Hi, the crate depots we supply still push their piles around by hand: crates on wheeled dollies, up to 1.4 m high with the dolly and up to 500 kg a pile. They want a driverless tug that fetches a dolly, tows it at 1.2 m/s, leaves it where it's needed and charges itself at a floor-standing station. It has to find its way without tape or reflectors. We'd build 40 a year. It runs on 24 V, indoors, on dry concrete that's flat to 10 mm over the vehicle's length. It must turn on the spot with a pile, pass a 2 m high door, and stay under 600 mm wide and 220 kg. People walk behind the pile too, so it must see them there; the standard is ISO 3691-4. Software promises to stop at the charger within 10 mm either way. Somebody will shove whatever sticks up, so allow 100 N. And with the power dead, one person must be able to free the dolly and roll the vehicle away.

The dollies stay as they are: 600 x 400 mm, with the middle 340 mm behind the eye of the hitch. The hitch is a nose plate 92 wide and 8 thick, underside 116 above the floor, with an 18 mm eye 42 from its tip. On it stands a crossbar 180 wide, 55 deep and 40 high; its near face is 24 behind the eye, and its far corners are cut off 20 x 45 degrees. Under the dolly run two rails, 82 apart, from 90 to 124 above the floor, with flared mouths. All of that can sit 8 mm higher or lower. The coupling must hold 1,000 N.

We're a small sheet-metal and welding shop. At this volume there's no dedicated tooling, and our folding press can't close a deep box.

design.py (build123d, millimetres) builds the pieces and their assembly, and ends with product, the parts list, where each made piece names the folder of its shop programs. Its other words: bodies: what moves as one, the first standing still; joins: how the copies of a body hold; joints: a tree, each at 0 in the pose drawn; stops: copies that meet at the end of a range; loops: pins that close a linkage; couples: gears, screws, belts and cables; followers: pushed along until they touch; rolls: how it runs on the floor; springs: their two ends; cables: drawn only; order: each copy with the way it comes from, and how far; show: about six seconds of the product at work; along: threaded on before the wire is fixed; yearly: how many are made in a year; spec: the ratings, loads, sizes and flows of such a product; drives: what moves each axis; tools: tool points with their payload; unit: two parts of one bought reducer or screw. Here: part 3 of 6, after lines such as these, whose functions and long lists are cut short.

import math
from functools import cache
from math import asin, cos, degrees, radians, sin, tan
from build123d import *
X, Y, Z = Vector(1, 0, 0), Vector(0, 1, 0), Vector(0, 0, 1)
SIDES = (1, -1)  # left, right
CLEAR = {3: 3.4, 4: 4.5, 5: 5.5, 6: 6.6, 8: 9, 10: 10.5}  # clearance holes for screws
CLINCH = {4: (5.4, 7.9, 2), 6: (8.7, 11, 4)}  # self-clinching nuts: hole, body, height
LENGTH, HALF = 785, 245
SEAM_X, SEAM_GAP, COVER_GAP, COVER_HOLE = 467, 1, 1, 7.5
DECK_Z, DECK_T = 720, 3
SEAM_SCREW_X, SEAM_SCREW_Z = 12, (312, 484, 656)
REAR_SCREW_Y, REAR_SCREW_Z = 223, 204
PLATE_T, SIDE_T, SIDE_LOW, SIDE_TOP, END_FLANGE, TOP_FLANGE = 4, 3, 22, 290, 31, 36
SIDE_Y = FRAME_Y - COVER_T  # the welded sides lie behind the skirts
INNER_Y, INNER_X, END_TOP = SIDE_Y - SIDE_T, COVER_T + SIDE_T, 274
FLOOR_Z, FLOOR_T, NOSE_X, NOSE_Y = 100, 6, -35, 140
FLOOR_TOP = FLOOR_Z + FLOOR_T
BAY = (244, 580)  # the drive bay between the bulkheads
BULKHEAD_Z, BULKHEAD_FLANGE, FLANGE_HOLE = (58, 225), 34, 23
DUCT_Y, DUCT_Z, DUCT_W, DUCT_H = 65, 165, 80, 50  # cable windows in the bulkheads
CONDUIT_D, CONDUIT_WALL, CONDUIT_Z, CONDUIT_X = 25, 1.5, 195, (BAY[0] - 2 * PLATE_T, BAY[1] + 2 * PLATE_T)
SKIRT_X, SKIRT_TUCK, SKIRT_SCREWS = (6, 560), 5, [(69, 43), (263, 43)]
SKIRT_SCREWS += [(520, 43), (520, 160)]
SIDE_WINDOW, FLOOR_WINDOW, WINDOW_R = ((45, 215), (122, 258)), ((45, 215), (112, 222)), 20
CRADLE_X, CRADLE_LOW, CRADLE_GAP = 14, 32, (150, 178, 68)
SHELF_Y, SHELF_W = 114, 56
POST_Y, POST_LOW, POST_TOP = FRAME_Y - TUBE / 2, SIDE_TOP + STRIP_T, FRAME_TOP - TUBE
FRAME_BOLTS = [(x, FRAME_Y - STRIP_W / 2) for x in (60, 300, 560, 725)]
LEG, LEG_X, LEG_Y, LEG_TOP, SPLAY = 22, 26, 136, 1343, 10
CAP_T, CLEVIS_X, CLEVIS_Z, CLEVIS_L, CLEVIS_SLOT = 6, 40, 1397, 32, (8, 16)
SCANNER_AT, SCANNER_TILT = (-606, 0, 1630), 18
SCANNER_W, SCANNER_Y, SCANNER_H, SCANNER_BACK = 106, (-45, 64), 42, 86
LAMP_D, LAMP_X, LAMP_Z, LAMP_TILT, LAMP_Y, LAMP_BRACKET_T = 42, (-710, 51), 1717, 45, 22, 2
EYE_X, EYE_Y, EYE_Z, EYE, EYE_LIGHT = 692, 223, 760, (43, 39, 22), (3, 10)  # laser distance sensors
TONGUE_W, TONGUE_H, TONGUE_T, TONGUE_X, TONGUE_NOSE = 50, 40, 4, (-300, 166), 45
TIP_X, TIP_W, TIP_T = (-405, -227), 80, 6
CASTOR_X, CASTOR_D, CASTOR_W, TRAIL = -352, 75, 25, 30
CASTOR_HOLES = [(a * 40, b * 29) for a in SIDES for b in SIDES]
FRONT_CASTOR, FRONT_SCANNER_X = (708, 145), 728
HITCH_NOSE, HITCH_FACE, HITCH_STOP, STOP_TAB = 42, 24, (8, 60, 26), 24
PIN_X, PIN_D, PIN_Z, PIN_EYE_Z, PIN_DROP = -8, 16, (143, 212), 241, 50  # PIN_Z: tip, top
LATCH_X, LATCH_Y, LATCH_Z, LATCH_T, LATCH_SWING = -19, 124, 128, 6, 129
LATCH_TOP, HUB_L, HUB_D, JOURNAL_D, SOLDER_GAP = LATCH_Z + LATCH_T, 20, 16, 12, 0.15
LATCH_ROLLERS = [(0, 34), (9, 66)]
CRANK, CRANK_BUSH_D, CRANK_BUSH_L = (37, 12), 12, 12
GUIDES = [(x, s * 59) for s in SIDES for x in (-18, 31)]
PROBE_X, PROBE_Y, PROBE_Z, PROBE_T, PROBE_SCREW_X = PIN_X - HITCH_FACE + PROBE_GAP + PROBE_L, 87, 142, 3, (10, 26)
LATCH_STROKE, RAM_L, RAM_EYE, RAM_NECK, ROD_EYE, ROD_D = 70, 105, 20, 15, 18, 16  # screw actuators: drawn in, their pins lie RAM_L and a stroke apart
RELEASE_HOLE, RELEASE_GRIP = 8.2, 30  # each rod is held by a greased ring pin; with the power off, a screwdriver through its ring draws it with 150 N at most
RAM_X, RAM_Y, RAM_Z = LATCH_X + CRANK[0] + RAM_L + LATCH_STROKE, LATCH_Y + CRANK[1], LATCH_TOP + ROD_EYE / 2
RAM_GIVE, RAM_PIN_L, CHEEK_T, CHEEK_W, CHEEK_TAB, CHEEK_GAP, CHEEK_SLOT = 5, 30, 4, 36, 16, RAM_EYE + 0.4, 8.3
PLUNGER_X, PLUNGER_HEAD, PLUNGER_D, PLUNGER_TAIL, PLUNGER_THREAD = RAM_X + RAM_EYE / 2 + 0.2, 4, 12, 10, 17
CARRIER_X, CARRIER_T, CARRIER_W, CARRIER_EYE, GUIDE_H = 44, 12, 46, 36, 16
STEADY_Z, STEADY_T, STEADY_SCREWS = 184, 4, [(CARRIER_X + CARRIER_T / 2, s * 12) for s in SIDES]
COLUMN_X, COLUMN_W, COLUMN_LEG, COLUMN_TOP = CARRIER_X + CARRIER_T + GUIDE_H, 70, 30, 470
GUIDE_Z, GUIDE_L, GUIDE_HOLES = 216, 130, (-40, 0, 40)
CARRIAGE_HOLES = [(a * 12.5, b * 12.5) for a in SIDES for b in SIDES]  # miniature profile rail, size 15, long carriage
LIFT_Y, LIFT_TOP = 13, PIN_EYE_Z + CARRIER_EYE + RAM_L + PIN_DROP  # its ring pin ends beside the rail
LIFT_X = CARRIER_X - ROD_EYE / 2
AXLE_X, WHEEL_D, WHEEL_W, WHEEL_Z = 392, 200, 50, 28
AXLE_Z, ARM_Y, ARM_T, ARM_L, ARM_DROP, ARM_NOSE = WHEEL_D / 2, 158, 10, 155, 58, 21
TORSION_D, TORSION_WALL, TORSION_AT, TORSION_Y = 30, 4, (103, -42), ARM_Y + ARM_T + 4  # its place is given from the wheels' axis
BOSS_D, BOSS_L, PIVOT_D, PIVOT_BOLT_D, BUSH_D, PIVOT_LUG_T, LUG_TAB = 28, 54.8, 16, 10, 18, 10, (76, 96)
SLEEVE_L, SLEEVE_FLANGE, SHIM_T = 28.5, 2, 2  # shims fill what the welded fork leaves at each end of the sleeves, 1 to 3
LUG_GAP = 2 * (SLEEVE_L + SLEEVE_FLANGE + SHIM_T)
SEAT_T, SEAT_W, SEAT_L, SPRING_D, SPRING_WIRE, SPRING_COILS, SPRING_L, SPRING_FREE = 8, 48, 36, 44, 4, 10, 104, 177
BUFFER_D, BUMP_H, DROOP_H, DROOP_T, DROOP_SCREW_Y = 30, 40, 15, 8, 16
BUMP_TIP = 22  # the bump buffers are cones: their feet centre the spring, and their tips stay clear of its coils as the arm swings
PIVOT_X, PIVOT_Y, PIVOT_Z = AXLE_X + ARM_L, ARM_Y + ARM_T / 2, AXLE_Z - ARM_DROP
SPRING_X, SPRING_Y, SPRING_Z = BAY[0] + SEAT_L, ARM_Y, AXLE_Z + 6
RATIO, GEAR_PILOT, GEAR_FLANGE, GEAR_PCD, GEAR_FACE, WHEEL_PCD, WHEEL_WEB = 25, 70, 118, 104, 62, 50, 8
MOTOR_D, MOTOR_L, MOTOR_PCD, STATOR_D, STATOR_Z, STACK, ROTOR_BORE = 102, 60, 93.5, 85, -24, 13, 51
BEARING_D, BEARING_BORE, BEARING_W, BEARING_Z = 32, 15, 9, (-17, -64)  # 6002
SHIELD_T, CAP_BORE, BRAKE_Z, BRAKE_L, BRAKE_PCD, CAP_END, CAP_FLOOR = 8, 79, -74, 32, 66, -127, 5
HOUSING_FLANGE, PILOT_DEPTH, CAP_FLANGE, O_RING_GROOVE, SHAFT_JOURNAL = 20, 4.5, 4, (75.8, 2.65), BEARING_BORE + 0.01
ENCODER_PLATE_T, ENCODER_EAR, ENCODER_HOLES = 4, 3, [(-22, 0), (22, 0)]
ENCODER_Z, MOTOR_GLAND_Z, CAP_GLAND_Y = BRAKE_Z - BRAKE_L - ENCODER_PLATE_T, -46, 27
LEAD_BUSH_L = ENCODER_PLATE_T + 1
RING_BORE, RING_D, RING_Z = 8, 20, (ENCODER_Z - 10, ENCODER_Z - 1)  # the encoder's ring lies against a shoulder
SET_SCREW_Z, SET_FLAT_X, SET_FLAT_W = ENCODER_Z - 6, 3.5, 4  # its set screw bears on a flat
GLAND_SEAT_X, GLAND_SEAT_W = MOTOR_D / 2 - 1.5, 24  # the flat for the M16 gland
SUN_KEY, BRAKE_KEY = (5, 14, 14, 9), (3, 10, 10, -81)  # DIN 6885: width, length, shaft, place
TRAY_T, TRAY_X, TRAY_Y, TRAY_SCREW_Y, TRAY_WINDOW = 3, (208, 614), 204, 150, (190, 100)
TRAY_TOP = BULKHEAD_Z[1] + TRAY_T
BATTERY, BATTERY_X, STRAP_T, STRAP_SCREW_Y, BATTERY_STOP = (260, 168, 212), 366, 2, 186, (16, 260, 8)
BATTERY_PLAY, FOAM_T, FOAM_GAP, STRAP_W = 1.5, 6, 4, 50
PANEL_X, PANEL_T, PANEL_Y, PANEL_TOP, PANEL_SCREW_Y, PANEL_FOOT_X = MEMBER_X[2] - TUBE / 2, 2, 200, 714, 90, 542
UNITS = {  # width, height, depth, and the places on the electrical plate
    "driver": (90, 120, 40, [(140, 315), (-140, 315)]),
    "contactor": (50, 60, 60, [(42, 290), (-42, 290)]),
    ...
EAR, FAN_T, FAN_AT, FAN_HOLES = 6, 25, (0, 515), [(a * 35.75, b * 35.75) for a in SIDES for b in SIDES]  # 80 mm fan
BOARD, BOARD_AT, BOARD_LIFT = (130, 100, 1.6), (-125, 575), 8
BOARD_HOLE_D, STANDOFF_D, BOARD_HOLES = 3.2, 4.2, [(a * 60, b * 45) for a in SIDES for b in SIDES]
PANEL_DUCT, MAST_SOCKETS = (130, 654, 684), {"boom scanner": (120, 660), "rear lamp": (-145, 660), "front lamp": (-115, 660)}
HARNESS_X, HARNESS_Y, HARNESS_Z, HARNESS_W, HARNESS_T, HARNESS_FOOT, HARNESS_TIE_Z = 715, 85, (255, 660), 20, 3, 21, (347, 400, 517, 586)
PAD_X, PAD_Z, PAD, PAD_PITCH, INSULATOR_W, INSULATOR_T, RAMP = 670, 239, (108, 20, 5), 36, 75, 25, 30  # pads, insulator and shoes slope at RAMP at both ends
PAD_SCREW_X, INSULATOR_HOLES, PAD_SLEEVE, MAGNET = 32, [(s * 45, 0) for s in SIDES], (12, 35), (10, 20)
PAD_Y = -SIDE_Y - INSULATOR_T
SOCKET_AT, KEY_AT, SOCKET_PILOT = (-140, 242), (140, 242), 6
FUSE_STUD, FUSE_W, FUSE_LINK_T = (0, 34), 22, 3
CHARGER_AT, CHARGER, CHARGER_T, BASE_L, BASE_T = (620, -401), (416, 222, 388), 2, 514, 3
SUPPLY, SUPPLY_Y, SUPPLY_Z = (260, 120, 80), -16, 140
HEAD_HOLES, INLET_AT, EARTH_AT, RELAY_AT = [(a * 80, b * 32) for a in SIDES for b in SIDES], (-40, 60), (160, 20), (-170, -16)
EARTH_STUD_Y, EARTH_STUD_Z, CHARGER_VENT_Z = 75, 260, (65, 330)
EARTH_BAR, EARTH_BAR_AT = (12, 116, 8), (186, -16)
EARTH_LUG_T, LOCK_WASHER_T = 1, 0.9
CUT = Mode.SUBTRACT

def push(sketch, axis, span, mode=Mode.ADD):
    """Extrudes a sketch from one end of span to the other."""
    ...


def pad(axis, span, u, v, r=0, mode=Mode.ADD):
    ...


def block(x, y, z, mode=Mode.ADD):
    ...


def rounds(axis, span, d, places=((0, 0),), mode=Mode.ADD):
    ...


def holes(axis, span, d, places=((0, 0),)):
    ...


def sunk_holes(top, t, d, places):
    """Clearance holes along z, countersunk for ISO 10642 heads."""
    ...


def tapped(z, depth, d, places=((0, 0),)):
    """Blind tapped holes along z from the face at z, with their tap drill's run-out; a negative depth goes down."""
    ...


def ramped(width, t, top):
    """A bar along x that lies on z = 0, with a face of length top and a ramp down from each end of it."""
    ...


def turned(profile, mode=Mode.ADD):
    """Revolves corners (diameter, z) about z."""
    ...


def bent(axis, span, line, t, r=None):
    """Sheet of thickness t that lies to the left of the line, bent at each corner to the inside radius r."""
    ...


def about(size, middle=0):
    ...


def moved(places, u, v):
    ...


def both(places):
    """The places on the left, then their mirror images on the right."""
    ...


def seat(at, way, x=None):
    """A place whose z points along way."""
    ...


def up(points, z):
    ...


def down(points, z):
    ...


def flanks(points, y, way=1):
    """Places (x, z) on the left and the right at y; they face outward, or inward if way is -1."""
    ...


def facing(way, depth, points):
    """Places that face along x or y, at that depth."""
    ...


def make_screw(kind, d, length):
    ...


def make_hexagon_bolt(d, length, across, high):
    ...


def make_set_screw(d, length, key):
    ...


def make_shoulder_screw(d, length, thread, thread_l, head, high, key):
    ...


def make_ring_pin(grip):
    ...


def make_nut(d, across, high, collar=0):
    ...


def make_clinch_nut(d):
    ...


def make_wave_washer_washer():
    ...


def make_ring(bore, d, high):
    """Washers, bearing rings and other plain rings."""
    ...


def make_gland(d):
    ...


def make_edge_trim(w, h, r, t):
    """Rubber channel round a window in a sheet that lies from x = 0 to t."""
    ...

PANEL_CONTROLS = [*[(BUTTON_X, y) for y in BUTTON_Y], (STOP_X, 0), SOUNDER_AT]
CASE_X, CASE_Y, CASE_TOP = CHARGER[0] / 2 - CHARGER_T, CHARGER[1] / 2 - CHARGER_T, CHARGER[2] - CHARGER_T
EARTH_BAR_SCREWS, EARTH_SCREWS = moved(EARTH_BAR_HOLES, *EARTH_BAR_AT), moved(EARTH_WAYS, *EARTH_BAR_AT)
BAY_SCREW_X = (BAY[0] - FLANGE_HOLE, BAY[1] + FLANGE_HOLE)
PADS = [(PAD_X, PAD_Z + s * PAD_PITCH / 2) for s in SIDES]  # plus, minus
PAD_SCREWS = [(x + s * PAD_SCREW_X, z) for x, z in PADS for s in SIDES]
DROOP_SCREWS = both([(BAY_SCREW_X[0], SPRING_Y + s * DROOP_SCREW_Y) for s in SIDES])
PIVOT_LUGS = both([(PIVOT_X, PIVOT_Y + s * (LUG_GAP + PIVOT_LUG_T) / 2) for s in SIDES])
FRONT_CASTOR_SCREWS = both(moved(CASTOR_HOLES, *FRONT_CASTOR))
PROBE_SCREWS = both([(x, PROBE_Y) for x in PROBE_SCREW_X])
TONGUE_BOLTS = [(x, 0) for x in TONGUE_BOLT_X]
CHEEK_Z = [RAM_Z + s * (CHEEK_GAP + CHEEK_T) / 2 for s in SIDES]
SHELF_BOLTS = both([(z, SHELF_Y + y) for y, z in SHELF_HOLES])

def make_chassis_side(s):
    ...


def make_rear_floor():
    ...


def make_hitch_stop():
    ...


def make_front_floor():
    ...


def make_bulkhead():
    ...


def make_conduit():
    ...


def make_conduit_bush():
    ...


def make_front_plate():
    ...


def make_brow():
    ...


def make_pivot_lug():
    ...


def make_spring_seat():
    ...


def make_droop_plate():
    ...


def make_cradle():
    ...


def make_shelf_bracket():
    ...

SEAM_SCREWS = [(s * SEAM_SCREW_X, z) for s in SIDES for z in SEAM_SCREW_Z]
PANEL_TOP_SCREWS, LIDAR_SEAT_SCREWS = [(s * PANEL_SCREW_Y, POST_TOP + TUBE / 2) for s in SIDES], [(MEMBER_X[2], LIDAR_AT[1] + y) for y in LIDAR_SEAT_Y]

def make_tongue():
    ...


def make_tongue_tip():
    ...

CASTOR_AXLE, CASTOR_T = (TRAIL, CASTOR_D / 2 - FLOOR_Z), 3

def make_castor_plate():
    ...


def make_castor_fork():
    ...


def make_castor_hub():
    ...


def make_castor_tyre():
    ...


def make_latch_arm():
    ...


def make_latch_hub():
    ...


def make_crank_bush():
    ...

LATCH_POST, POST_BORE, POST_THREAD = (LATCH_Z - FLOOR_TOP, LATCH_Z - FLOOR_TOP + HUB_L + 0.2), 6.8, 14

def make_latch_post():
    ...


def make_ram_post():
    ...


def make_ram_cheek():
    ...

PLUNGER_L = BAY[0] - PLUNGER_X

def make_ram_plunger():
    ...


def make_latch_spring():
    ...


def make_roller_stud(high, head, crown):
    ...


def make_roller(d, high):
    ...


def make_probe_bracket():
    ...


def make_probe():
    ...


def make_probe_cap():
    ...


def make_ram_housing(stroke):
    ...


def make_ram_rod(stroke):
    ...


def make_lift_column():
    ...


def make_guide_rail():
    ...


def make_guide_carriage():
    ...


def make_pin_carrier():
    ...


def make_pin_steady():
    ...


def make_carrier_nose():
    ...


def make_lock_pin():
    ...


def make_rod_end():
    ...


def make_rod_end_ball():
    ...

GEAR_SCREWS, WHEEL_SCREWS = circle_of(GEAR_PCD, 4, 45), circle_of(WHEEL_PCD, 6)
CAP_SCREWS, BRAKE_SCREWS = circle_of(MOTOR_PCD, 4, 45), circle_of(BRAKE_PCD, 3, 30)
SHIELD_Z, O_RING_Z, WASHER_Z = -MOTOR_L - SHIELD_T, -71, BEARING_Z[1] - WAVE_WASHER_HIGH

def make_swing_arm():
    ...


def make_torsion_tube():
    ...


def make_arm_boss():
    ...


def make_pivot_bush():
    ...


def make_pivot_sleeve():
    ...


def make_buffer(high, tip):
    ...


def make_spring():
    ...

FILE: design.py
@cache
def make_motor_housing():
    flange, seat_z, rim = -HOUSING_FLANGE, BEARING_Z[0], STATOR_D - 4
    outside = [(GEAR_FLANGE - 1, 0), (GEAR_FLANGE, -0.5), (GEAR_FLANGE, flange + 0.5), (GEAR_FLANGE - 1, flange), (MOTOR_D, flange), (MOTOR_D, 0.5 - MOTOR_L), (MOTOR_D - 1, -MOTOR_L)]
    stator = [(STATOR_D + 1, -MOTOR_L), (STATOR_D, 0.5 - MOTOR_L), (STATOR_D, STATOR_Z), (rim, STATOR_Z), (rim, seat_z)]
    bearing = [(BEARING_D + 1, seat_z), (BEARING_D, seat_z + 0.5), (BEARING_D, seat_z + BEARING_W), (27, seat_z + BEARING_W)]
    pilot = [(27, -PILOT_DEPTH), (GEAR_PILOT, -PILOT_DEPTH), (GEAR_PILOT, -0.5), (GEAR_PILOT + 1, 0)]
    with BuildPart() as housing:
        turned(outside + stator + bearing + pilot)
        tapped(0, -14, 6, GEAR_SCREWS)
        tapped(-MOTOR_L, 10, 4, CAP_SCREWS)
        block((GLAND_SEAT_X, MOTOR_D), about(MOTOR_D), about(GLAND_SEAT_W, MOTOR_GLAND_Z), CUT)
        holes("x", (0, MOTOR_D / 2), 16, [(0, MOTOR_GLAND_Z)])
    return housing.part


@cache
def make_end_shield():
    inner, spigot, pilot = BEARING_Z[1] + BEARING_W, STATOR_D - 0.1, CAP_BORE - 0.08
    root, groove = O_RING_GROOVE[0], about(O_RING_GROOVE[1], O_RING_Z)
    front = [(26, WASHER_Z), (BEARING_D, WASHER_Z), (BEARING_D, inner - 0.5), (BEARING_D + 1, inner), (spigot - 1, inner), (spigot, inner - 0.5), (spigot, -MOTOR_L), (MOTOR_D, -MOTOR_L)]
    back = [(MOTOR_D, SHIELD_Z), (pilot, SHIELD_Z), (pilot, groove[1]), (root, groove[1]), (root, groove[0]), (pilot, groove[0]), (pilot, BRAKE_Z + 0.5), (pilot - 1, BRAKE_Z), (26, BRAKE_Z)]
    with BuildPart() as shield:
        turned(front + back)
        holes("z", (SHIELD_Z, -MOTOR_L), CLEAR[4], CAP_SCREWS)
        tapped(BRAKE_Z, 9, 4, BRAKE_SCREWS)
    return shield.part


@cache
def make_brake_cap():
    rim, wall = SHIELD_Z - CAP_FLANGE, CAP_BORE + 6
    with BuildPart() as cap:
        turned([(CAP_BORE + 1, SHIELD_Z), (MOTOR_D, SHIELD_Z), (MOTOR_D, rim), (wall, rim), (wall, CAP_END + 1), (wall - 2, CAP_END), (0, CAP_END), (0, CAP_END + CAP_FLOOR), (CAP_BORE, CAP_END + CAP_FLOOR), (CAP_BORE, SHIELD_Z - 0.8)])
        holes("z", (rim, SHIELD_Z), CLEAR[4], CAP_SCREWS)
        holes("z", (CAP_END, CAP_END + CAP_FLOOR), 12, [(0, CAP_GLAND_Y)])
    return cap.part


def key_floor(key):
    return key[2] / 2 - 0.6 * key[0]


def key_shape(key, span, mode=Mode.ADD):
    with BuildSketch() as shape:
        with Locations((0, key[3])):
            SlotOverall(key[1], key[0], rotation=90)
    push(shape.sketch, "x", span, mode)


@cache
def make_key(key):
    with BuildPart() as part:
        key_shape(key, (key_floor(key), key_floor(key) + key[0]))
    return part.part


@cache
def make_rotor_shaft():
    sun, journal, rotor, brake = SUN_KEY[2] - 0.03, SHAFT_JOURNAL, ROTOR_BORE - 0.05, BRAKE_KEY[2] - 0.03
    (front, back), end = BEARING_Z, STATOR_Z - STACK - 1
    ahead = [(0, 19), (sun - 1, 19), (sun, 18.5), (sun, -3), (journal, -4), (journal, front), (20, front), (20, STATOR_Z + 3), (55, STATOR_Z + 3)]
    behind = [(55, STATOR_Z), (rotor, STATOR_Z), (rotor, end + 0.5), (rotor - 1, end), (20, end), (20, back + BEARING_W), (journal, back + BEARING_W), (journal, back - 0.5), (journal - 1, back - 1)]
    (tip, shoulder), ring = RING_Z, RING_BORE - 0.03
    with BuildPart() as shaft:
        turned([*ahead, *behind, (brake, back - 1), (brake, shoulder + 0.3), (brake - 0.6, shoulder), (ring, shoulder), (ring, tip + 0.5), (ring - 1, tip), (0, tip)])
        for key in (SUN_KEY, BRAKE_KEY):
            key_shape(key, (key_floor(key), key[2]), CUT)
        block((SET_FLAT_X, RING_BORE), about(RING_BORE), about(SET_FLAT_W, SET_SCREW_Z), CUT)
    return shaft.part


@cache
def make_stator():
    with BuildPart() as stator:
        turned([(63, 0), (STATOR_D - 0.05, 0), (STATOR_D - 0.05, -STACK), (63, -STACK)])
        turned([(64, 5.5, 2), (80.6, 5.5, 2), (80.6, -STACK - 5.5, 2), (64, -STACK - 5.5, 2)])  # the potted winding
    return stator.part


@cache
def make_reducer_housing():
    with BuildPart() as housing:
        turned([(26.4, -4), (GEAR_PILOT - 0.04, -4), (GEAR_PILOT - 0.04, ARM_T), (GEAR_FLANGE, ARM_T), (GEAR_FLANGE, ARM_T + 8), (90, ARM_T + 8), (90, 55, 2), (63.2, 55), (63.2, 21.3), (26.4, 21.3)])
        holes("z", (ARM_T, ARM_T + 8), CLEAR[6], GEAR_SCREWS)
    return housing.part


@cache
def make_reducer_sun():
    with BuildPart() as sun:
        turned([(SUN_KEY[2], -2), (26, -2), (26, 21), (SUN_KEY[2], 21)])
        block((0, 9.3), about(SUN_KEY[0] + 0.02), (-2, 21), CUT)
    return sun.part


@cache
def make_reducer_output():
    with BuildPart() as output:
        turned([(0, 21.5), (63, 21.5), (63, GEAR_FACE), (31.5, GEAR_FACE), (31.5, GEAR_FACE + 4), (0, GEAR_FACE + 4)])
        holes("z", (GEAR_FACE - 12, GEAR_FACE), 6, WHEEL_SCREWS)
    return output.part


@cache
def make_wheel_centre():
    out, web = WHEEL_Z + WHEEL_W, GEAR_FACE + WHEEL_WEB
    with BuildPart() as centre:
        turned([(31.55, GEAR_FACE), (156, GEAR_FACE, 6), (160, WHEEL_Z), (176, WHEEL_Z), (176, out), (160, out), (156, web, 4), (31.55, web)])
        holes("z", (GEAR_FACE, web), CLEAR[6], WHEEL_SCREWS)
    return centre.part

@cache
def make_wheel_tyre():
    with BuildPart() as tyre:
        turned([(176, WHEEL_Z), (WHEEL_D, WHEEL_Z, 4), (WHEEL_D, WHEEL_Z + WHEEL_W, 4), (176, WHEEL_Z + WHEEL_W)])
    return tyre.part


@cache
def make_brake_body():
    with BuildPart() as body:
        turned([(19, -5.5), (76, -5.5), (76, -BRAKE_L, 1), (19, -BRAKE_L)])
        rounds("z", (-5.5, 0), 7, BRAKE_SCREWS)
        rounds("z", (-BRAKE_L - LEAD_BUSH_L, -BRAKE_L), 7, [(0, CAP_GLAND_Y)])  # the bush of its leads
        holes("z", (-BRAKE_L, 0), 4.3, BRAKE_SCREWS)
    return body.part


@cache
def make_brake_disc():
    with BuildPart() as disc:
        turned([(10, -0.1), (57, -0.1), (57, -5.4), (18, -5.4), (18, -14), (10, -14)])
        block((0, 6.4), about(BRAKE_KEY[0] + 0.02), (-14, 0), CUT)
    return disc.part


@cache
def make_encoder_plate():
    through = (0, ENCODER_PLATE_T)
    with BuildPart() as encoder_plate:
        rounds("z", through, 77)
        holes("z", through, 14)
        holes("z", through, CLEAR[4], BRAKE_SCREWS)
        holes("z", through, 3, ENCODER_HOLES)
        holes("z", through, 8, [(0, CAP_GLAND_Y)])
    return encoder_plate.part


@cache
def make_encoder_ring():
    with BuildPart() as ring:  # with its set screw loose it slides off, and frees the brake
        rounds("z", RING_Z, RING_D)
        holes("z", RING_Z, RING_BORE)
        holes("x", (0, RING_D), 3, [(0, SET_SCREW_Z)])
    return ring.part


@cache
def make_encoder_reader():
    with BuildPart() as reader:
        rounds("z", (-11, 0), 36)
        pad("z", (-ENCODER_EAR, 0), about(52), about(9), 4)
        holes("z", (-11, 0), 21)
        holes("z", (-ENCODER_EAR, 0), CLEAR[3], ENCODER_HOLES)
    return reader.part


# Batteries and electrics

TRAY_SCREWS = both([(x, TRAY_SCREW_Y) for x in BAY_SCREW_X])
STRAP_SCREWS, PANEL_FEET = both([(BATTERY_X, STRAP_SCREW_Y)]), both([(PANEL_FOOT_X, PANEL_SCREW_Y)])
UNIT_SCREWS = [(y, z + s * (h / 2 + EAR)) for _, h, _, places in UNITS.values() for y, z in places for s in SIDES]
BOARD_SCREWS, FAN_SCREWS = moved(BOARD_HOLES, *BOARD_AT), moved(FAN_HOLES, *FAN_AT)
POLES = [(-105, -48), (105, -48)]  # plus, minus
HARNESS_SCREW_Z = (HARNESS_Z[0] - HARNESS_FOOT + 6, HARNESS_Z[1] + HARNESS_FOOT - 6)
HARNESS_SCREWS = [(s * HARNESS_Y, z) for s in SIDES for z in HARNESS_SCREW_Z]


def row(z, pitch, d, *names):
    """Plugs or terminals side by side on a unit's face, from right to left."""
    return {name: ((k - (len(names) - 1) / 2) * pitch, z, d) for k, name in enumerate(names)}


PORTS = {  # y, z and diameter of each
    "driver": row(45, 24, 12, "plus", "minus") | row(18, 24, 12, "torque off", "CAN out", "CAN in") | row(-10, 24, 12, "encoder", "logic") | row(-42, 0, 16, "motor"),
    "contactor": {"upper": (0, 19, 14), "lower": (0, -19, 14), "coil": (17, 0, 9)},
    "precharge": row(10, 12, 9, "out", "in") | row(-10, 0, 9, "coil"),
    "fuse": row(0, 40, 14, "battery", "load"),
    "traction": row(0, 16, 13, "right driver", "rams", "in", "left driver"),
    "terminals": row(7, 36, 12, "converter", "board", "contactor", "fuse") | row(-7, 21, 12, "right driver", "pad", "socket", "rams", "battery", "junction", "left driver"),  # the lower row is minus
    "charge": row(10, 20, 13, "junction", "battery") | row(-10, 20, 13, "pad", "socket"),
    "junction": row(14, 14, 9, "feed", "minus", "safety") | row(0, 14, 9, "right driver", "key", "left driver") | row(-14, 14, 9, "right drive", "left drive"),
    "safety": row(28, 20, 10, "junction", "network", "stop", "reset") | row(0, 20, 10, "supply", "boom scanner", "front scanner", "precharge") | row(-14, 0, 10, "charging plug") | row(-28, 20, 10, "contactor 1", "contactor 2", "right driver", "left driver"),
    "converter": row(20, 30, 10, "switch", "computer", "safety") | row(-20, 30, 10, "right driver", "left driver", "in"),
    "computer": row(25, 40, 10, "display", "bus", "network") | row(-25, 40, 10, "fan", "supply", "CAN"),
    "switch": row(0, 16, 10, "supply", "safety", "computer", "lidar"),
    "relay": row(12, 18, 9, "sensor", "out") | row(-12, 18, 9, "minus", "in"),
}
PLUG_L, POLE_H, POLE_FUSE_H, LUG_H = 10, 14, 13, 2


@cache
def make_battery_tray():
    through = (0, TRAY_T)
    with BuildPart() as tray:
        bent("x", TRAY_X, [(-TRAY_Y, 25), (-TRAY_Y, 0), (TRAY_Y, 0), (TRAY_Y, 25)], TRAY_T)
        holes("z", through, COVER_HOLE, TRAY_SCREWS)
        holes("z", through, CLINCH[6][0], STRAP_SCREWS + PANEL_FEET)
        for s in SIDES:  # air and a drain under each battery
            pad("z", through, about(TRAY_WINDOW[0], BATTERY_X), about(TRAY_WINDOW[1], s * BATTERY[1] / 2), WINDOW_R, CUT)
    return tray.part


@cache
def make_battery():
    long, wide, high = BATTERY
    with BuildPart() as battery:
        pad("z", (0, high), about(long), about(wide), 6)
        fillet(battery.edges().group_by(Axis.Z)[-1], 3)
        rounds("z", (high, high + POLE_H), 18, POLES)
        holes("z", (high, high + POLE_H), 8, POLES)
    return battery.part


FUSE_LINK_Y = (-FUSE_W / 2, FUSE_STUD[1] + FUSE_W / 2)
FUSE_TOP, FUSE_STUD_TOP = FUSE_LINK_T + POLE_FUSE_H, 29


@cache
def make_fuse_link():
    with BuildPart() as link:  # bolted to the plus pole; the fuse stands on its other end
        pad("z", (0, FUSE_LINK_T), about(FUSE_W), FUSE_LINK_Y, 2)
        holes("z", (0, FUSE_LINK_T), 8.4)
        holes("z", (0, FUSE_LINK_T), 12, [FUSE_STUD])
    return link.part


@cache
def make_fuse_insulator():
    with BuildPart() as insulator:  # it parts the stud from the link and from the fuse's lower face, so the fuse is the only way to the lug
        pad("z", (-10, 0), about(FUSE_W - 2), about(FUSE_W - 2), 2)
        turned([(0, 0), (12, 0), (12, FUSE_LINK_T), (10, FUSE_LINK_T), (10, FUSE_TOP - 1), (0, FUSE_TOP - 1)])
        holes("z", (-7, -3), 13)
        holes("z", (-3, FUSE_TOP), 8)
    return insulator.part


@cache
def make_fuse_stud():
    with BuildPart() as stud:
        turned([(0, -7), (13, -7), (13, -3), (8, -3), (8, FUSE_STUD_TOP - 0.6), (6.8, FUSE_STUD_TOP), (0, FUSE_STUD_TOP)])
    return stud.part


@cache
def make_pole_fuse():
    with BuildPart() as fuse:
        pad("z", (0, POLE_FUSE_H), about(FUSE_W - 1), about(FUSE_W - 1), 2)
        holes("z", (0, POLE_FUSE_H), 10.2)
    return fuse.part


@cache
def make_fuse_boot():
    (low, high), top = FUSE_LINK_Y, FUSE_STUD_TOP + 3
    with BuildPart() as boot:
        pad("z", (0, top + 2), about(FUSE_W + 4), (low - 2, high + 2), 4)
        pad("z", (0, top), about(FUSE_W - 0.7), (low + 0.6, high - 0.6), 2, CUT)
        rounds("z", (top + 2, top + 8), 12, [FUSE_STUD])
        holes("z", (top, top + 8), 8.2, [FUSE_STUD])
    return boot.part


@cache
def make_pole_boot():
    with BuildPart() as boot:
        turned([(17.4, -10), (22, -10), (22, 11, 2), (12, 11), (12, 16), (8.2, 16), (8.2, 9), (17.4, 9)])
    return boot.part


@cache
def make_battery_stop():
    wide, long, t = BATTERY_STOP
    with BuildPart() as stop:
        pad("z", (0, t), about(wide), about(long), 2)
    return stop.part


@cache
def make_battery_strap():
    y, top, foot = BATTERY[1] + BATTERY_PLAY, BATTERY[2] + FOAM_GAP, STRAP_SCREW_Y + 10
    with BuildPart() as strap:
        bent("x", about(STRAP_W), [(-foot, 0), (-y, 0), (-y, top), (y, top), (y, 0), (foot, 0)], STRAP_T)
        holes("z", (0, STRAP_T), CLEAR[6], moved(STRAP_SCREWS, -BATTERY_X, 0))
    return strap.part


@cache
def make_battery_pad():
    with BuildPart() as foam:  # squeezed by a third under the strap
        pad("z", (-FOAM_T, 0), about(STRAP_W - 4), about(2 * BATTERY[1] - 16), 3)
    return foam.part


@cache
def make_electrical_plate():
    through, (wide, low, top) = (-PANEL_T, 0), PANEL_DUCT
    with BuildPart() as panel:
        bent("y", about(2 * PANEL_Y - 6 * PANEL_T), [(-30, TRAY_TOP), (0, TRAY_TOP), (0, PANEL_TOP)], PANEL_T)
        bent("z", (TRAY_TOP + 32, POST_TOP - 7), [(-20, -PANEL_Y), (0, -PANEL_Y), (0, PANEL_Y), (-20, PANEL_Y)], PANEL_T)
        holes("z", (TRAY_TOP, TRAY_TOP + PANEL_T), CLEAR[6], moved(PANEL_FEET, -PANEL_X, 0))
        holes("x", through, COVER_HOLE, PANEL_TOP_SCREWS)
        holes("x", through, CLINCH[4][0], UNIT_SCREWS + FAN_SCREWS + HARNESS_SCREWS)
        holes("x", through, 16.2, MAST_SOCKETS.values())
        holes("x", through, STANDOFF_D, BOARD_SCREWS)
        holes("x", through, 76, [FAN_AT])
        pad("x", through, about(wide), (low, top), 10, CUT)
    return panel.part


@cache
def make_harness_rail():
    (low, top), reach, t = HARNESS_Z, HARNESS_X - PANEL_X + HARNESS_T, HARNESS_T
    with BuildPart() as rail:  # it stands in front of the units, and their leads are tied to it
        bent("y", about(HARNESS_W), [(t, low - HARNESS_FOOT), (t, low - t), (reach, low - t), (reach, top + t), (t, top + t), (t, top + HARNESS_FOOT)], t)
        holes("x", (0, t), CLEAR[4], [(0, z) for z in HARNESS_SCREW_Z])
    return rail.part


MAST_SOCKET_L = (-40, 30)


@cache
def make_mast_socket():
    rear, front = MAST_SOCKET_L
    with BuildPart() as socket:  # a keyed M12 feed-through with both of its plugs: here the mast's leads are unplugged
        turned([(0, rear), (9, rear), (14, rear + 8), (14, -12), (16, -12), (16, 0), (20, 0), (20, 3), (14, 3), (14, front - 8), (9, front), (0, front)])
    return socket.part


@cache
def make_unit(kind):
    """A bought electrical unit with two screw ears and its plugs."""
    wide, high, deep, _ = UNITS[kind]
    with BuildPart() as unit:
        pad("x", (0, deep), about(wide), about(high), 3)
        pad("x", (0, 3), about(24), about(high + 4 * EAR), 3)
        holes("x", (0, 3), CLEAR[4], [(0, s * (high / 2 + EAR)) for s in SIDES])
        if kind in ("driver", "computer", "converter"):
            for s in SIDES:
                for k in range(1, deep // 8):
                    block(about(4, 8 * k), (s * (wide / 2 - 8), s * wide / 2), about(high), CUT)
        for y, z, d in PORTS[kind].values():
            rounds("x", (deep, deep + PLUG_L), d, [(y, z)])
    return unit.part


@cache
def make_fan():
    with BuildPart() as fan:
        pad("x", (0, FAN_T), about(80), about(80), 4)
        holes("x", (0, FAN_T), 76)
        holes("x", (0, FAN_T), CLEAR[4], FAN_HOLES)
        rounds("x", (0, FAN_T - 2), 32)
        block((0, 3), about(78), about(5))
        block((0, 3), about(5), about(78))
        with Locations(*[Rot(k * 360 / 7, 0, 0) * Pos(13, 0, 26) * Rot(0, 0, 50) for k in range(7)]):
            Box(20, 1.2, 21)
    return fan.part


@cache
def make_fan_guard():
    through = (0, 1.5)
    with BuildPart() as guard:
        pad("x", through, about(80), about(80), 4)
        for d in range(76, 20, -14):
            holes("x", through, d)
            rounds("x", through, d - 11)
        block(through, about(78), about(2))
        block(through, about(2), about(78))
        holes("x", through, 20)
        holes("x", through, CLEAR[4], FAN_HOLES)
    return guard.part


@cache
def make_coupling_board():
    wide, high, t = BOARD
    with BuildPart() as board:
        pad("z", (0, t), about(wide), about(high))
        holes("z", (0, t), BOARD_HOLE_D, BOARD_HOLES)
    return board.part


INSULATOR_FACE = PAD[0] + 2 * PAD[2] / tan(radians(RAMP)) + 1


@cache
def make_insulator():
    bore, long = MAGNET[0] + 0.2, MAGNET[1]
    with BuildPart() as insulator:  # screwed on from within the chassis, so the shoes meet nothing but acetal and their own pads
        ramped(INSULATOR_W, INSULATOR_T, INSULATOR_FACE)
        tapped(0, 15, 6, INSULATOR_HOLES)
        tapped(INSULATOR_T, -15, 6, moved(PAD_SCREWS, -PAD_X, -PAD_Z))
        holes("z", (0, INSULATOR_T), PAD_SLEEVE[0] + 0.5, moved(PADS, -PAD_X, -PAD_Z))
        turned([(0, 0), (bore, 0), (bore, long + 0.2), (0, long + 0.2 + 0.3 * bore)], CUT)
    return insulator.part


@cache
def make_charging_pad():
    long, wide, t = PAD
    with BuildPart() as charging_pad:  # the middle screw clamps pad, brass sleeve and lug metal to metal; the outer two only hold the pad
        ramped(wide, t, long)
        sunk_holes(t, t, 6, [(k * PAD_SCREW_X, 0) for k in (-1, 0, 1)])
    return charging_pad.part


@cache
def make_magnet():
    with BuildPart() as magnet:  # the charger's docking sensor finds it
        rounds("z", (0, MAGNET[1]), MAGNET[0])
    return magnet.part


@cache
def make_socket():
    with BuildPart() as socket:  # the plug's key pin opens a contact in the third hole before the poles meet
        turned([(0, -30), (20, -30), (20, -16), (22, -16), (22, 0), (32, 0), (32, 8, 1), (0, 8)])
        holes("z", (-6, 8), 5, [(-5, 0), (5, 0)])
        holes("z", (-6, 8), 3, [(0, SOCKET_PILOT)])
    return socket.part


@cache
def make_key_switch():
    with BuildPart() as switch:  # with its key out
        turned([(0, -45), (21, -45), (21, -16), (22, -16), (22, 0), (30, 0), (30, 9, 2), (19, 9), (19, 10), (0, 10)])
        block(about(2), about(9), (-5, 10), CUT)
    return switch.part


# Places


def at(places, piece):
    return [place * piece for place in places]


def inside(frames, places):
    return [frame * place for frame in frames for place in places]


def pair(x, y, z):
    """A place on the left, and the same turned half round on the right."""
    return [Location((x, s * y, z), (0, 0, 90 - 90 * s)) for s in SIDES]


HERE = Location()
DRIVES = [seat((AXLE_X, s * ARM_Y, AXLE_Z), s * Y) for s in SIDES]
PIVOTS, SPRING_POINTS = flanks([(PIVOT_X, PIVOT_Z)], PIVOT_Y), both([(SPRING_X, SPRING_Y)])
PIVOT_HALF = LUG_GAP / 2 + PIVOT_LUG_T
PIVOT_ENDS = inside(PIVOTS, [seat((0, 0, 0), s * Z) for s in SIDES])
CASTOR_POINTS = [(CASTOR_X, 0), *both([FRONT_CASTOR])]
CASTORS = [Location((x, y, FLOOR_Z), (0, 0, 0 if x < 0 else 180)) for x, y in CASTOR_POINTS]
CASTOR_WHEELS = inside(CASTORS, [seat((TRAIL, 0, CASTOR_AXLE[1]), Y)])
CASTOR_SCREWS = moved(CASTOR_HOLES, CASTOR_X, 0)
LATCH_PIVOTS, CRANK_PINS, RAM_PINS = both([(LATCH_X, LATCH_Y)]), both([(LATCH_X + CRANK[0], RAM_Y)]), both([(RAM_X, RAM_Y)])
ROLLERS = both(moved(LATCH_ROLLERS, LATCH_X, LATCH_Y))
RAMS, LIFT_RAM = [seat((RAM_X, s * RAM_Y, RAM_Z), -X, s * Y) for s in SIDES], seat((LIFT_X, LIFT_Y, LIFT_TOP), -Z, Y)
PLUNGERS = facing(X, PLUNGER_X, [(s * RAM_Y, RAM_Z) for s in SIDES])
PROBES = facing(-X, PROBE_X, [(s * PROBE_Y, PROBE_Z) for s in SIDES])
SCANNER_AXIS, SCANNER_UP = [Vector(0, 0, 1).rotate(Axis.Y, SCANNER_TILT - turn) for turn in (90, 0)]
SCANNERS = [seat(SCANNER_AT, SCANNER_AXIS, -Y), seat((FRONT_SCANNER_X, 0, FLOOR_TOP + SCANNER_H + 5), Z, Y)]
LAMP_WAYS = [Z.rotate(Axis.Y, s * (90 + LAMP_TILT)) for s in (-1, 1)]
LAMPS = [seat((x, 0, LAMP_Z), way, Y.cross(way)) for x, way in zip(LAMP_X, LAMP_WAYS)]
EYES = up(both([(EYE_X, EYE_Y)]), EYE_Z)
BUTTONS = up(PANEL_CONTROLS[:3], DECK_Z)
BATTERIES = pair(BATTERY_X, BATTERY[1] / 2, TRAY_TOP)
BOARD_PLACE = seat((PANEL_X + BOARD_LIFT, *BOARD_AT), X)
DOCK = Pos(*CHARGER_AT, 0)
POST_CORNERS = [(-1, -1, 0), (1, 1, 180), (1, -1, 90), (-1, 1, 270)]
CHARGER_POSTS = [DOCK * Location((a * CASE_X, b * CASE_Y, 0), (0, 0, turn)) for a, b, turn in POST_CORNERS]
CHARGER_Y = CHARGER[1] / 2
EARTH_STUDS = inside([DOCK], [*up([(EARTH_AT[0], EARTH_STUD_Y)], BASE_T), *down([EARTH_AT], CASE_TOP), *flanks([(EARTH_AT[0], EARTH_STUD_Z)], CASE_Y, -1)])  # base, hood, face, back
EARTH_BAR_TOP = SUPPLY_Z + EARTH_BAR[2]
EARTH_TERMINALS, EARTH_FIXINGS = [inside([DOCK], up(points, EARTH_BAR_TOP)) for points in (EARTH_SCREWS, EARTH_BAR_SCREWS)]
EARTH_SEATS = inside(EARTH_TERMINALS, [Pos(0, 0, EARTH_LUG_T)])
POLE_TOPS = inside(BATTERIES, up(POLES, BATTERY[2] + POLE_H))
FUSE_PLACE = POLE_TOPS[0] * Pos(*FUSE_STUD, 0)
LUGS = [FUSE_PLACE * Pos(0, 0, FUSE_TOP), *POLE_TOPS[1:]]
SLEEVE_END = PAD_Y + PAD_SLEEVE[1]
RELAY_PLACE = DOCK * seat((*RELAY_AT, SUPPLY_Z), Y, Z)
STUD_Z = LEG_TOP + CAP_T  # the clevis's stud stands in the brace cap
SEAM_POINTS, FRONT_COVER_POINTS, REAR_COVER_POINTS = moved(SEAM_SCREWS, SEAM_X, 0), [(s * POST_Y, SEAM_SCREW_Z[0]) for s in SIDES], [(s * REAR_SCREW_Y, REAR_SCREW_Z) for s in SIDES]
SHELF_POINTS, LAMP_POINTS = [(y, z) for z, y in SHELF_BOLTS], [(x, 0) for x in LAMP_X]


def unit_places(kind):
    return [Pos(PANEL_X, y, z) for y, z in UNITS[kind][3]]


if __name__ == "__main__":
    assembly = Compound(children=[
        # Chassis
        Pos(0, 0, FLOOR_Z) * make_rear_floor(),  # Rear floor-1
        Pos(0, 0, FLOOR_Z) * make_front_floor(),  # Front floor-1
        Pos(0, SIDE_Y, 0) * make_chassis_side(1),  # Left chassis side-1
        Pos(0, -SIDE_Y, 0) * make_chassis_side(-1),  # Right chassis side-1
        *at([Location((BAY[0], 0, 0), (0, 0, 180)), Pos(BAY[1], 0, 0)], make_bulkhead()),  # Bulkhead
        *at(down(both(FRAME_BOLTS), SIDE_TOP - SIDE_T), make_clinch_nut(6)),  # Frame nut
        *at(facing(X, INNER_X, REAR_COVER_POINTS), make_clinch_nut(6)),  # Rear cover nut
        *at(flanks(SKIRT_SCREWS, INNER_Y, -1), make_clinch_nut(6)),  # Skirt nut
        *at(down(TRAY_SCREWS, BULKHEAD_Z[1] - PLATE_T), make_clinch_nut(6)),  # Tray nut
        *at(up(DROOP_SCREWS, BULKHEAD_Z[0] + PLATE_T), make_clinch_nut(6)),  # Droop nut
        *at([Pos(BAY[1], s * DUCT_Y, DUCT_Z) for s in SIDES], make_edge_trim(DUCT_W, DUCT_H, 12, PLATE_T)),  # Window trim
        Pos(0, 0, CONDUIT_Z) * make_conduit(),  # Conduit-1
        *at([seat((x, 0, CONDUIT_Z), way) for x, way in zip(CONDUIT_X, (-X, X))], make_conduit_bush()),  # Conduit bush
        Pos(LENGTH - INNER_X, 0, 0) * make_front_plate(),  # Front plate-1
        Pos(LENGTH - INNER_X, 0, 0) * make_brow(),  # Brow-1
        *at(up(PIVOT_LUGS, PIVOT_Z), make_pivot_lug()),  # Pivot lug
        *at([Pos(x, y, z) for x, y in RAM_PINS for z in CHEEK_Z], make_ram_cheek()),  # Ram cheek
        *at([*inside(up(SPRING_POINTS, SPRING_Z - SEAT_T), [Rot(0, 0, 180)]), *up(SPRING_POINTS, SPRING_Z + SPRING_L)], make_spring_seat()),  # Spring seat
        Pos(COLUMN_X, 0, 0) * make_lift_column(),  # Lift column-1
        Pos(PIN_X + HITCH_NOSE, 0, FLOOR_TOP) * make_hitch_stop(),  # Hitch stop-1
        HERE * make_cradle(),  # Cradle-1
        *at(up(both([(0, SHELF_Y)]), 0), make_shelf_bracket()),  # Shelf bracket
        *at(facing(-X, CRADLE_X - PLATE_T, SHELF_POINTS), make_screw("button", 5, 16)),  # Shelf screw
        *at(facing(X, CRADLE_X + PLATE_T, SHELF_POINTS), make_nut(5, 8, 4.7, 6.2)),  # Shelf nut
        # Tongue and castors
        Pos(0, 0, FLOOR_Z) * make_tongue(),  # Tongue-1
        Pos(0, 0, FLOOR_Z) * make_tongue_tip(),  # Tongue tip-1
        *at(up(TONGUE_BOLTS, FLOOR_TOP), make_screw("cap", 8, 22)),  # Tongue bolt
        *at(down(TONGUE_BOLTS, FLOOR_Z - TONGUE_T), make_nut(8, 13, 6.8, 9.2)),  # Tongue nut
        *at(CASTORS, make_castor_plate()),  # Castor plate
        *at(CASTORS, make_castor_fork()),  # Castor fork
        *at(CASTOR_WHEELS, make_castor_hub()),  # Castor hub
        *at(CASTOR_WHEELS, make_castor_tyre()),  # Castor tyre
        *at(up(CASTOR_SCREWS, FLOOR_Z + TIP_T) + up(FRONT_CASTOR_SCREWS, FLOOR_TOP), make_screw("sunk", 6, 18)),  # Castor screw
        *at(down(CASTOR_SCREWS + FRONT_CASTOR_SCREWS, FLOOR_Z - CASTOR_T), make_nut(6, 10, 5.2, 7)),  # Castor nut
        # Wheel drives
        *at(up(both([(AXLE_X, PIVOT_Y)]), AXLE_Z), make_swing_arm()),  # Swing arm
        Pos(AXLE_X + TORSION_AT[0], 0, AXLE_Z + TORSION_AT[1]) * make_torsion_tube(),  # Torsion tube-1
        *at(PIVOTS, make_arm_boss()),  # Arm boss
        *at(inside(PIVOT_ENDS, [Pos(0, 0, BOSS_L / 2)]), make_pivot_bush()),  # Pivot bush
        *at(PIVOT_ENDS, make_pivot_sleeve()),  # Pivot sleeve
        *at(inside(PIVOT_ENDS, [Pos(0, 0, SLEEVE_L + SLEEVE_FLANGE)]), make_ring(PIVOT_BOLT_D + 0.1, 16, SHIM_T)),  # Pivot shim
        *at(inside(PIVOTS, [Pos(0, 0, PIVOT_HALF)]), make_screw("cap", PIVOT_BOLT_D, 100)),  # Pivot screw
        *at(inside(PIVOTS, down([(0, 0)], -PIVOT_HALF)), make_nut(PIVOT_BOLT_D, 16, 8.4, 11.4)),  # Pivot nut
        *at(up(SPRING_POINTS, SPRING_Z), make_spring()),  # Spring
        *at(up(SPRING_POINTS, SPRING_Z) + down(SPRING_POINTS, SPRING_Z + SPRING_L), make_buffer(BUMP_H, BUMP_TIP)),  # Bump buffer
        *at(up(SPRING_POINTS, BULKHEAD_Z[0]), make_buffer(DROOP_H, BUFFER_D)),  # Droop buffer
        *at(inside(up(SPRING_POINTS, BULKHEAD_Z[0] - DROOP_T), [Rot(0, 0, 180)]), make_droop_plate()),  # Droop plate
        *at(down(DROOP_SCREWS, BULKHEAD_Z[0] - DROOP_T), make_screw("cap", 6, 16)),  # Droop screw
        *at(DRIVES, make_motor_housing()),  # Motor housing
        *at(inside(DRIVES, [Pos(0, 0, STATOR_Z)]), make_stator()),  # Stator
        *at(inside(DRIVES, [Pos(0, 0, STATOR_Z - STACK)]), make_ring(ROTOR_BORE, 61.8, STACK)),  # Rotor
        *at(DRIVES, make_rotor_shaft()),  # Rotor shaft
        *at(inside(DRIVES, [Pos(0, 0, z) for z in BEARING_Z]), make_ring(BEARING_BORE, 20.4, BEARING_W)),  # Bearing inner ring
        *at(inside(DRIVES, [Pos(0, 0, z) for z in BEARING_Z]), make_ring(20.5, BEARING_D, BEARING_W)),  # Bearing outer ring
        *at(DRIVES, make_key(SUN_KEY)),  # Sun key
        *at(DRIVES, make_key(BRAKE_KEY)),  # Brake key
        *at(inside(DRIVES, [Pos(0, 0, WASHER_Z)]), make_wave_washer_washer()),  # Preload washer
        *at(DRIVES, make_end_shield()),  # End shield
        *at(inside(DRIVES, [Pos(0, 0, O_RING_Z)]), Torus(38.7, 1)),  # Cap seal
        *at(inside(DRIVES, [Pos(0, 0, BRAKE_Z)]), make_brake_body()),  # Brake body
        *at(inside(DRIVES, [Pos(0, 0, BRAKE_Z)]), make_brake_disc()),  # Brake disc
        *at(inside(DRIVES, [Pos(0, 0, ENCODER_Z)]), make_encoder_plate()),  # Encoder plate
        *at(inside(DRIVES, down(BRAKE_SCREWS, ENCODER_Z)), make_screw("cap", 4, 40)),  # Brake screw
        *at(inside(DRIVES, [Pos(0, 0, ENCODER_Z)]), make_encoder_reader()),  # Encoder reader
        *at(DRIVES, make_encoder_ring()),  # Encoder ring
        *at(inside(DRIVES, [seat((SET_FLAT_X + 5, 0, SET_SCREW_Z), X)]), make_set_screw(3, 5, 1.5)),  # Encoder set screw
        *at(inside(DRIVES, down(ENCODER_HOLES, ENCODER_Z - ENCODER_EAR)), make_screw("cap", 3, 6)),  # Encoder screw
        *at(DRIVES, make_brake_cap()),  # Brake cap
        *at(inside(DRIVES, down(CAP_SCREWS, SHIELD_Z - CAP_FLANGE)), make_screw("cap", 4, 20)),  # Cap screw

        *at(inside(DRIVES, [seat((GLAND_SEAT_X, 0, MOTOR_GLAND_Z), X)]), make_gland(16)),  # Motor gland
        *at(inside(DRIVES, down([(0, CAP_GLAND_Y)], CAP_END)), make_gland(12)),  # Cap gland
        *at(DRIVES, make_reducer_housing()),  # Reducer housing
        *at(DRIVES, make_reducer_sun()),  # Reducer sun
        *at(DRIVES, make_reducer_output()),  # Reducer output
        *at(inside(DRIVES, up(GEAR_SCREWS, ARM_T + 8)), make_screw("cap", 6, 30)),  # Reducer screw
        *at(DRIVES, make_wheel_centre()),  # Wheel centre
        *at(DRIVES, make_wheel_tyre()),  # Wheel tyre
        *at(inside(DRIVES, up(WHEEL_SCREWS, GEAR_FACE + WHEEL_WEB)), make_screw("cap", 6, 18)),  # Wheel screw
        # Coupling
        *at(up(GUIDES, FLOOR_TOP), make_roller_stud(21, 13, 7)),  # Guide stud
        *at(up(GUIDES, FLOOR_TOP), make_roller(24, 21)),  # Guide roller
        *at(down(GUIDES, FLOOR_Z), make_nut(10, 16, 5)),  # Guide nut
        *at(up(LATCH_PIVOTS, FLOOR_TOP), make_latch_post()),  # Latch post
        *at(down(LATCH_PIVOTS, FLOOR_Z - PLATE_T), make_screw("cap", 8, 20)),  # Latch post screw
        *at([Pos(LATCH_X, LATCH_Y, LATCH_Z), seat((LATCH_X, -LATCH_Y, LATCH_TOP), -Z)], make_latch_arm()),  # Latch arm
        *at(up(LATCH_PIVOTS, LATCH_Z), make_latch_hub()),  # Latch hub
        *at(down(CRANK_PINS, LATCH_TOP), make_crank_bush()),  # Crank bush
        *at(up(LATCH_PIVOTS, FLOOR_TOP + LATCH_POST[1]), make_ring(8.4, 24, 2)),  # Latch washer
        *at(up(LATCH_PIVOTS, FLOOR_TOP + LATCH_POST[1] + 2), make_hexagon_bolt(8, 12, 13, 5.3)),  # Latch bolt
        *at(up(ROLLERS, LATCH_TOP), make_roller_stud(11, 17, 11)),  # Latch stud
        *at(up(ROLLERS, LATCH_TOP), make_roller(27, 11)),  # Latch roller
        *at(down(ROLLERS, LATCH_Z), make_nut(10, 16, 5)),  # Latch nut
        seat((COLUMN_X, LIFT_Y, LIFT_TOP), -X) * make_ram_post(),  # Ram post-1
        seat((COLUMN_X + PLATE_T, LIFT_Y, LIFT_TOP), X) * make_screw("cap", 6, 16),  # Ram post screw-1
        *at(PLUNGERS, make_ram_plunger()),  # Ram plunger
        *at(inside(PLUNGERS, [Pos(0, 0, PLUNGER_HEAD)]), make_latch_spring()),  # Latch spring
        *at(inside(PLUNGERS, [Pos(0, 0, PLUNGER_L)]), make_ring(5.3, 15, 1)),  # Plunger washer
        *at(inside(PLUNGERS, [Pos(0, 0, PLUNGER_L + 1)]), make_screw("button", 5, 16)),  # Plunger screw
        *at(RAMS, make_ram_housing(LATCH_STROKE)),  # Ram housing
        *at(RAMS, make_ram_rod(LATCH_STROKE)),  # Ram rod
        LIFT_RAM * make_ram_housing(PIN_DROP),  # Lift ram housing-1
        LIFT_RAM * make_ram_rod(PIN_DROP),  # Lift ram rod-1
        *at(up(RAM_PINS, CHEEK_Z[0] + CHEEK_T / 2), make_shoulder_screw(8, RAM_PIN_L, 6, 11, 13, 5.5, 4)),  # Ram pin
        *at(down(RAM_PINS, CHEEK_Z[0] + CHEEK_T / 2 - RAM_PIN_L), make_nut(6, 10, 5.2, 7)),  # Ram pin nut
        seat((LIFT_X - RAM_EYE / 2, LIFT_Y, LIFT_TOP), -X) * make_shoulder_screw(8, RAM_EYE, 6, 11, 13, 5.5, 4),  # Lift ram pin-1
        *at(inside(up(CRANK_PINS, LATCH_TOP + ROD_EYE - 0.2), [Rot(0, 0, 180)]), make_ring_pin(RELEASE_GRIP)),  # Latch release pin
        seat((CARRIER_X - ROD_EYE + 0.2, LIFT_Y, PIN_EYE_Z + CARRIER_EYE), -X, -Z) * make_ring_pin(RELEASE_GRIP),  # Lift release pin-1
        *at(up(both([(0, PROBE_Y)]), 0), make_probe_bracket()),  # Probe bracket
        *at(up(PROBE_SCREWS, FLOOR_TOP + PROBE_T), make_screw("cap", 4, 8)),  # Probe screw
        *at(PROBES, make_probe()),  # Probe
        *at(PROBES, make_probe_cap()),  # Probe cap
        *at(inside(PROBES, down([(0, 0)], -PROBE_T)), make_nut(12, 18, 6)),  # Probe nut
        Pos(COLUMN_X, 0, GUIDE_Z) * make_guide_rail(),  # Guide rail-1
        *at(facing(-X, COLUMN_X - 5.5, [(0, GUIDE_Z + z) for z in GUIDE_HOLES]), make_screw("cap", 3, 10)),  # Guide rail screw
        Pos(COLUMN_X, 0, PIN_EYE_Z) * make_guide_carriage(),  # Guide carriage-1
        Pos(CARRIER_X, 0, PIN_EYE_Z) * make_pin_carrier(),  # Pin carrier-1
        seat((CARRIER_X, 0, PIN_EYE_Z), -X) * make_carrier_nose(),  # Carrier nose-1
        *at(facing(-X, CARRIER_X, moved(CARRIAGE_HOLES, 0, PIN_EYE_Z)), make_screw("cap", 3, 16)),  # Carrier screw
        Pos(PIN_X, 0, PIN_EYE_Z) * make_rod_end(),  # Rod end-1
        Pos(PIN_X, 0, PIN_EYE_Z) * make_rod_end_ball(),  # Rod end ball-1
        seat((PIN_X - 6, 0, PIN_EYE_Z), -X) * make_screw("button", 8, 25),  # Rod end screw-1
        Pos(PIN_X, 0, PIN_Z[0]) * make_lock_pin(),  # Lock pin-1
        Pos(PIN_X, 0, PIN_Z[1]) * make_nut(8, 13, 4),  # Lock pin nut-1
        Pos(0, 0, STEADY_Z) * make_pin_steady(),  # Pin steady-1
        *at(down(STEADY_SCREWS, STEADY_Z), make_screw("cap", 5, 12)),  # Steady screw
        # Batteries and electrics
        Pos(0, 0, BULKHEAD_Z[1]) * make_battery_tray(),  # Battery tray-1
        *at(down(STRAP_SCREWS, BULKHEAD_Z[1]), make_clinch_nut(6)),  # Strap nut
        *at(down(PANEL_FEET, BULKHEAD_Z[1]), make_clinch_nut(6)),  # Plate foot nut
        *at(up(TRAY_SCREWS, TRAY_TOP), make_screw("cap", 6, 12)),  # Tray screw
        *at(up([(BATTERY_X + s * ((BATTERY[0] + BATTERY_STOP[0]) / 2 + BATTERY_PLAY), 0) for s in SIDES], TRAY_TOP), make_battery_stop()),  # Battery stop
        *at(BATTERIES, make_battery()),  # Battery
        Pos(BATTERY_X, 0, TRAY_TOP) * make_battery_strap(),  # Battery strap-1
        Pos(BATTERY_X, 0, TRAY_TOP + BATTERY[2] + FOAM_GAP) * make_battery_pad(),  # Battery pad-1
        POLE_TOPS[0] * make_fuse_link(),  # Fuse link-1
        FUSE_PLACE * make_fuse_insulator(),  # Fuse insulator-1
        FUSE_PLACE * make_fuse_stud(),  # Fuse stud-1
        FUSE_PLACE * Pos(0, 0, FUSE_LINK_T) * make_pole_fuse(),  # Pole fuse-1
        *at(LUGS, make_ring(8.4, 16, LUG_H)),  # Pole lug
        LUGS[0] * Pos(0, 0, LUG_H) * make_nut(8, 13, 6.8, 9.2),  # Fuse nut-1
        *at([POLE_TOPS[0] * Pos(0, 0, FUSE_LINK_T), *inside(LUGS[1:], [Pos(0, 0, LUG_H)])], make_hexagon_bolt(8, 12, 13, 5.3)),  # Pole bolt
        POLE_TOPS[0] * make_fuse_boot(),  # Fuse boot-1
        *at(POLE_TOPS[1:], make_pole_boot()),  # Pole boot
        *at(up(STRAP_SCREWS, TRAY_TOP + STRAP_T), make_screw("cap", 6, 10)),  # Strap screw
        Pos(PANEL_X, 0, 0) * make_electrical_plate(),  # Electrical plate-1
        *at(up(PANEL_FEET, TRAY_TOP + PANEL_T), make_screw("cap", 6, 10)),  # Plate foot screw
        *at(facing(-X, PANEL_X - PANEL_T, PANEL_TOP_SCREWS), make_screw("cap", 6, 16)),  # Plate top screw
